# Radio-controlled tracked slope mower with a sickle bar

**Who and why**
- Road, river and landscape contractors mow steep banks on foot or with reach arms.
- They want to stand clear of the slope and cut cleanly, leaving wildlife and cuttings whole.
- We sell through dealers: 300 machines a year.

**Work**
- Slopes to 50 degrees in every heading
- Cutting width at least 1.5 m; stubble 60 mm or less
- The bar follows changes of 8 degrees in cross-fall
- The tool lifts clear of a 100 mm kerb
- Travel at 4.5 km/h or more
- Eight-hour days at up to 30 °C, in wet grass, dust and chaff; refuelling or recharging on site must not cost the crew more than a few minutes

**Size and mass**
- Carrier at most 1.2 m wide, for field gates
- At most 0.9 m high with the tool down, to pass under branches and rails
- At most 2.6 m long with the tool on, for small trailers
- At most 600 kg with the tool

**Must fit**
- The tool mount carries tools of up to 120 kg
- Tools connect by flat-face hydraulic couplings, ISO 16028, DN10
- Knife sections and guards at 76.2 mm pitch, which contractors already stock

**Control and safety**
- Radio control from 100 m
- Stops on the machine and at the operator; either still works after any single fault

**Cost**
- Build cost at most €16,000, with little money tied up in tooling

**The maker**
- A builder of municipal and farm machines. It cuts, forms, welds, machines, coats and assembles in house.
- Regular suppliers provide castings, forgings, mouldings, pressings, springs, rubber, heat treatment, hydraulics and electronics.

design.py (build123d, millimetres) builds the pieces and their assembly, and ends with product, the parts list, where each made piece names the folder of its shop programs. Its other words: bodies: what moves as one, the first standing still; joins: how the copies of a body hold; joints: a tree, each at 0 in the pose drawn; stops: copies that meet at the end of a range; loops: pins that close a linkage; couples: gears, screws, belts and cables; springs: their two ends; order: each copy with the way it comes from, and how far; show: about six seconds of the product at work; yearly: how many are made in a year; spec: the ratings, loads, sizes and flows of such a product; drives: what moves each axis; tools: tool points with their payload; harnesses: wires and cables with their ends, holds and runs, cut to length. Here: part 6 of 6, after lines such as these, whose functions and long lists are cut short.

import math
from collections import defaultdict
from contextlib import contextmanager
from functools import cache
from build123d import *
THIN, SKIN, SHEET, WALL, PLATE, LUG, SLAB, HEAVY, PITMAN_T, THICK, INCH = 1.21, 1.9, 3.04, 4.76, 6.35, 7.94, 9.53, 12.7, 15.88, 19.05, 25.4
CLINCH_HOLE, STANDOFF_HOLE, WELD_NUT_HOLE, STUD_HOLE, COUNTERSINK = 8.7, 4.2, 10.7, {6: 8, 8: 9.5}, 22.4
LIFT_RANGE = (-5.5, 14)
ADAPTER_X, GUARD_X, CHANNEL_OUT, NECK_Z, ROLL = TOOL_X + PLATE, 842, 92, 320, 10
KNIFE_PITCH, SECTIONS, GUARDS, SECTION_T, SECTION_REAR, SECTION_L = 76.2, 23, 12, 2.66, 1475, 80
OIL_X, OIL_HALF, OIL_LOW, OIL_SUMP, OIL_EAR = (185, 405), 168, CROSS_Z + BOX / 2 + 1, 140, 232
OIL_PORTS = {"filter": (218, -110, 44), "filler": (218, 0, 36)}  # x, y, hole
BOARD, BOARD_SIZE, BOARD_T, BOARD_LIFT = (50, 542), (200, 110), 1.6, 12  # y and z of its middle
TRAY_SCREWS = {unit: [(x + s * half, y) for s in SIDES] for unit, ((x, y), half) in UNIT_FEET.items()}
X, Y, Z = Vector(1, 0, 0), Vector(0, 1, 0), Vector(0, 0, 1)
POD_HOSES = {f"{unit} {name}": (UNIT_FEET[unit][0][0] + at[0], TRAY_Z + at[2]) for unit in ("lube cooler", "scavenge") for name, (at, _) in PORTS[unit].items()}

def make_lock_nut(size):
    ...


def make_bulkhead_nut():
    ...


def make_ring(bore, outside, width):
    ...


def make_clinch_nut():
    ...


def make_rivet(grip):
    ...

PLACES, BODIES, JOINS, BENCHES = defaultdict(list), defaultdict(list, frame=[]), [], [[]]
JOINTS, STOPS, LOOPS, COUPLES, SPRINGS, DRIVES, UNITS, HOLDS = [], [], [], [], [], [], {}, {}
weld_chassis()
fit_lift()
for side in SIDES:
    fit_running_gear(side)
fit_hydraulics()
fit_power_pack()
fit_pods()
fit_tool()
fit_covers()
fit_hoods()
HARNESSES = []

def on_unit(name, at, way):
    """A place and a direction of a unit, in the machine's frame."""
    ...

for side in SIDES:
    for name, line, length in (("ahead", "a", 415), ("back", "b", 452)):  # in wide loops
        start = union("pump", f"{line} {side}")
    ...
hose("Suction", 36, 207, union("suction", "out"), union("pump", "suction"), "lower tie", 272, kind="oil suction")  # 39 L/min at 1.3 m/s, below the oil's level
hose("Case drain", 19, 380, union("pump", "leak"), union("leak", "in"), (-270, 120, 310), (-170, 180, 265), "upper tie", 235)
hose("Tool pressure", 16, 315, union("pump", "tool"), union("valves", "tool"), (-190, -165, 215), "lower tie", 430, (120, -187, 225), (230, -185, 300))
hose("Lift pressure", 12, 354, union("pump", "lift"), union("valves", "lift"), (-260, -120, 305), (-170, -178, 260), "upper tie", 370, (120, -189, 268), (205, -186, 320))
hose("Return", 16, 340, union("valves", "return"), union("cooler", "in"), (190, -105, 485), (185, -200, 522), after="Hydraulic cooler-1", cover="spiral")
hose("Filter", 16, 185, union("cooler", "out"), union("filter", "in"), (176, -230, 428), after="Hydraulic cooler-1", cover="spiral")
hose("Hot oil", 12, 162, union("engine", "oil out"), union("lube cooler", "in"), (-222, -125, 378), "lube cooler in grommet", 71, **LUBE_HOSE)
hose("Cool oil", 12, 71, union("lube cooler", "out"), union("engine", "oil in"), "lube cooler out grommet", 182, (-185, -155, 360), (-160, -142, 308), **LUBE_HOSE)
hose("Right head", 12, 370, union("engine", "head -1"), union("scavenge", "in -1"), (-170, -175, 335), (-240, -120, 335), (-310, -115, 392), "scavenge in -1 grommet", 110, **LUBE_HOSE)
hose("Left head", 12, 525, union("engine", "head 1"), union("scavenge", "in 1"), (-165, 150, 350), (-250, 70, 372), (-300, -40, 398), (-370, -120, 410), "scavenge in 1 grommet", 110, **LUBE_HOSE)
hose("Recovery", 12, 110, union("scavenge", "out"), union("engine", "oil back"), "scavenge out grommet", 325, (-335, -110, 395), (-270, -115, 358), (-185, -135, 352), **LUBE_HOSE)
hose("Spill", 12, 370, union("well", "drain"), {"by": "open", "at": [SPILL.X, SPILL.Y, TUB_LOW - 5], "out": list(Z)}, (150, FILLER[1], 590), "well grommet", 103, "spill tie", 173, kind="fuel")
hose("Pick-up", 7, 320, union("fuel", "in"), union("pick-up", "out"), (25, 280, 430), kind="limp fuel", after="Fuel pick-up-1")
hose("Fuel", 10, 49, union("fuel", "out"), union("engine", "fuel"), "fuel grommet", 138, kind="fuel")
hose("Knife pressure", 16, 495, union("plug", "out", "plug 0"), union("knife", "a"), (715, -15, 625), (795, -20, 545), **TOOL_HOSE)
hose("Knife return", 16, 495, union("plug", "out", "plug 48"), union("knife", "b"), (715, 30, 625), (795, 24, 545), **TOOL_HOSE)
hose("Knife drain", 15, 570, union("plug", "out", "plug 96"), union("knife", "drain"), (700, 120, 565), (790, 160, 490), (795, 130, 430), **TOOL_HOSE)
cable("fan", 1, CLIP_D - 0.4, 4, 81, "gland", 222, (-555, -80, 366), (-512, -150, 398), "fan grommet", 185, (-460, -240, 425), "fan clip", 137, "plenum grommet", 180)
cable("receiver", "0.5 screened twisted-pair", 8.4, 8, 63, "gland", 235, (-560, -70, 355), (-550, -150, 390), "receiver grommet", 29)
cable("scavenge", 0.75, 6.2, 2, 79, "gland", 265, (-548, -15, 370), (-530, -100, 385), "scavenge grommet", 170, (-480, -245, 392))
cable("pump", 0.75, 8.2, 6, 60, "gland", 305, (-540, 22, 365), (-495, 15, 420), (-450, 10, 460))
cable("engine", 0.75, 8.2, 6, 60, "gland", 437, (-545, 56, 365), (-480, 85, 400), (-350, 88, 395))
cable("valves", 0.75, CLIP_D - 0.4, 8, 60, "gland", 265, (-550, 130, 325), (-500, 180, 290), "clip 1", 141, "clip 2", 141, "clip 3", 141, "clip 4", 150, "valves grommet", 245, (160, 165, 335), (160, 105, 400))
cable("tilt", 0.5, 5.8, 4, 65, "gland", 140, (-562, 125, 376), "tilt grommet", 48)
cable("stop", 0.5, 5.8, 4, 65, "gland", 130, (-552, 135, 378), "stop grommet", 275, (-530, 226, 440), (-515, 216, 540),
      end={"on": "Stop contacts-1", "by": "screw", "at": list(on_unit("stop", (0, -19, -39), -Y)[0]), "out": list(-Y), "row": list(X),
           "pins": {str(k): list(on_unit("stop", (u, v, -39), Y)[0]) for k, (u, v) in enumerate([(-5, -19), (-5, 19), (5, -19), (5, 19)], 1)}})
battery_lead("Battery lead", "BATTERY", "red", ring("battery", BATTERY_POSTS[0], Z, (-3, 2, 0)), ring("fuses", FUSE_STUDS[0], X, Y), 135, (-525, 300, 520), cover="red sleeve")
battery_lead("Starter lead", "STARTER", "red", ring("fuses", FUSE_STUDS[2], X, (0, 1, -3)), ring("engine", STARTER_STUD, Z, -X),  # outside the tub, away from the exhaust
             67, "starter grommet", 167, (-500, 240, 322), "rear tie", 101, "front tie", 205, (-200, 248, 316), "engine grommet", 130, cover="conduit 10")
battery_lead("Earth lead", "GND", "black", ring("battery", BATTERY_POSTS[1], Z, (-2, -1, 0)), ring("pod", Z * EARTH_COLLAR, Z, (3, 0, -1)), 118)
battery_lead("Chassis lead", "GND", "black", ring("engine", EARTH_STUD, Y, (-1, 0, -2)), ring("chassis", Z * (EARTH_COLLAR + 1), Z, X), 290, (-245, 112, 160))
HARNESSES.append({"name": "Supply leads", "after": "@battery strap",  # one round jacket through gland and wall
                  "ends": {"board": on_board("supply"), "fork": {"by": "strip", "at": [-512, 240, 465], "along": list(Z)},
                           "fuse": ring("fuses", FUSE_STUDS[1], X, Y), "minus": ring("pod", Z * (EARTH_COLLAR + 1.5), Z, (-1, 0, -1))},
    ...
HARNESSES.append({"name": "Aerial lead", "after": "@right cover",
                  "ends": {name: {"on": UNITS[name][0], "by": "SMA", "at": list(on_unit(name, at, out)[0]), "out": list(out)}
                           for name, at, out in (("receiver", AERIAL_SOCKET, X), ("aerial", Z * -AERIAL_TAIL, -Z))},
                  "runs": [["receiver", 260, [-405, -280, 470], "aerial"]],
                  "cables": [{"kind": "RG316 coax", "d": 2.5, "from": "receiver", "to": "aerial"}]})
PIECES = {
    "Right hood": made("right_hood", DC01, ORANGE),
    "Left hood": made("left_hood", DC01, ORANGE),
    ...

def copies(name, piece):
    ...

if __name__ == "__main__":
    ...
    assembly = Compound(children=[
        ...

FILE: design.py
        *copies("Nut M6", make_lock_nut(6)),  # Nut M6
        *copies("Nut M8", make_lock_nut(8)),  # Nut M8
        *copies("Nut M10", make_lock_nut(10)),  # Nut M10
        *copies("Nut M12", make_lock_nut(12)),  # Nut M12
        *copies("Nut M16", make_lock_nut(16)),  # Nut M16
        *copies("Washer M16", make_ring(17, 30, 3)),  # Washer M16
        *copies("Bulkhead nut", make_bulkhead_nut()),  # Bulkhead nut
        *copies("Clinch nut", make_clinch_nut()),  # Clinch nut
        *copies("Standoff", make_ring(3, STANDOFF_HOLE, BOARD_LIFT)),  # Standoff
        *copies("Rivet", make_rivet(SECTION_T + PLATE)),  # Rivet
    ])

product = {
    "name": "Radio-controlled tracked slope mower with sickle bar",
    "yearly": 300,
    "pieces": PIECES,  # the welded chassis is coated black, and its orange and grey faces are masked for second coats
    "bodies": BODIES,
    "joins": JOINS,  # seams in steel are MAG welds; screws without a lock nut are set with thread-locking compound
    "joints": JOINTS,
    "stops": STOPS,
    "loops": LOOPS,
    "couples": COUPLES,
    "springs": SPRINGS,
    "drives": DRIVES,  # the engine turns the pumps, whose oil works all of these but the fan; it is not listed
    "tools": [{"on": "Tool plate-1", "at": [ADAPTER_X, 0, 245], "payload_kg": 120}],
    # Supply: battery 12 V 26 Ah and 20 A alternator. Isolator > 125 A fuse > starter, 16 mm2 in conduit. Isolator > 20 A fuse > J1, AWG12, 17 A at most. Minus > chassis > engine, 16 mm2.
    # Rails on the controller: COILS 12 V 7 A (F1, through the stop relays K1 and K2 in series), FAN 12 V 7 A (F2), OIL 12 V 3 A (F3), LOGIC 12 V 0.5 A (F4), 5 V 0.1 A (U2).
    # Each of the eleven coils lies between a high-side switch on COILS and earth, so a core that is chafed to the frame works nothing. U1 reads every output back, and drops K1 and K2 if one differs from its order.
    # Track motors and their brakes: four pump coils on Q2, Q4, Q8 and Q10 and the brake valve on Q6 (pump cable). Valves that have pulled in are held at half current.
    # Lift: raise, lower and float valves on Q16, Q14 and Q22. Knife motor: tool valve on Q20. Spare couplers: Q18. Oil temperature: analogue input (all on the valve cable).
    # The knife runs only while the lift floats, with the bar on its shoes or held by the height screws, and the engine is at its governed speed.
    # From a set tilt, lifting is blocked, and so is travel unless the lift floats with both height screws right in. The switches that show this are still to be added.
    # Engine: fuel and ignition on COILS, start on Q12, throttle on Q24, oil pressure and speed inputs (engine cable).
    # Oil recovery pump: Q1 (its own cable). Fan: speed on Q25, reverse on Q26 (fan cable). Tilt: two analogue inputs (tilt cable). Receiver: CAN on U3, behind the TVS array D18 (receiver cable); its aerial stands outside (aerial lead).
    # Stop: two channels, each with a contact of the button (stop cable), a relay of the receiver and a force-guided relay, K1 or K2. Without COILS the engine stops, the pumps centre and the brakes close.
    # U1 reads the mirror contacts of K1 and K2, and closes their return (Q27) only after it has seen both drop.
    "harnesses": HARNESSES,
    "order": BENCHES[0],
    "show": [{"move": {"left sprocket": 360, "right sprocket": 360, "crank": 1440, "engine shaft": 2880, "fan": 2880, "lift": 0, "roll": 0}, "seconds": 2.5, "steady": True},
             {"move": {"lift": LIFT_RANGE[1]}, "seconds": 1},
             {"move": {"left sprocket": 540, "right sprocket": 180, "roll": 8}, "seconds": 1},
             {"move": {"roll": -8}, "seconds": 0.6},
             {"move": {"roll": 0}, "seconds": 0.4},
             {"move": {"lift": 0, "roll": 0}, "seconds": 0.8},
             {"move": {"crank": 2160, "lift": 0, "roll": 0}, "seconds": 0.7}],
    "spec": {"grams": 505000, "volts": 12,
             "flows": [{"of": "oil", "bar": 0.35, "in": [*OIL_PORTS["filter"][:2], OIL_LOW + 25], "out": list(on_unit("suction", X * 15, X)[0]), "bore": 20}]},  # from the filter round the baffle
}
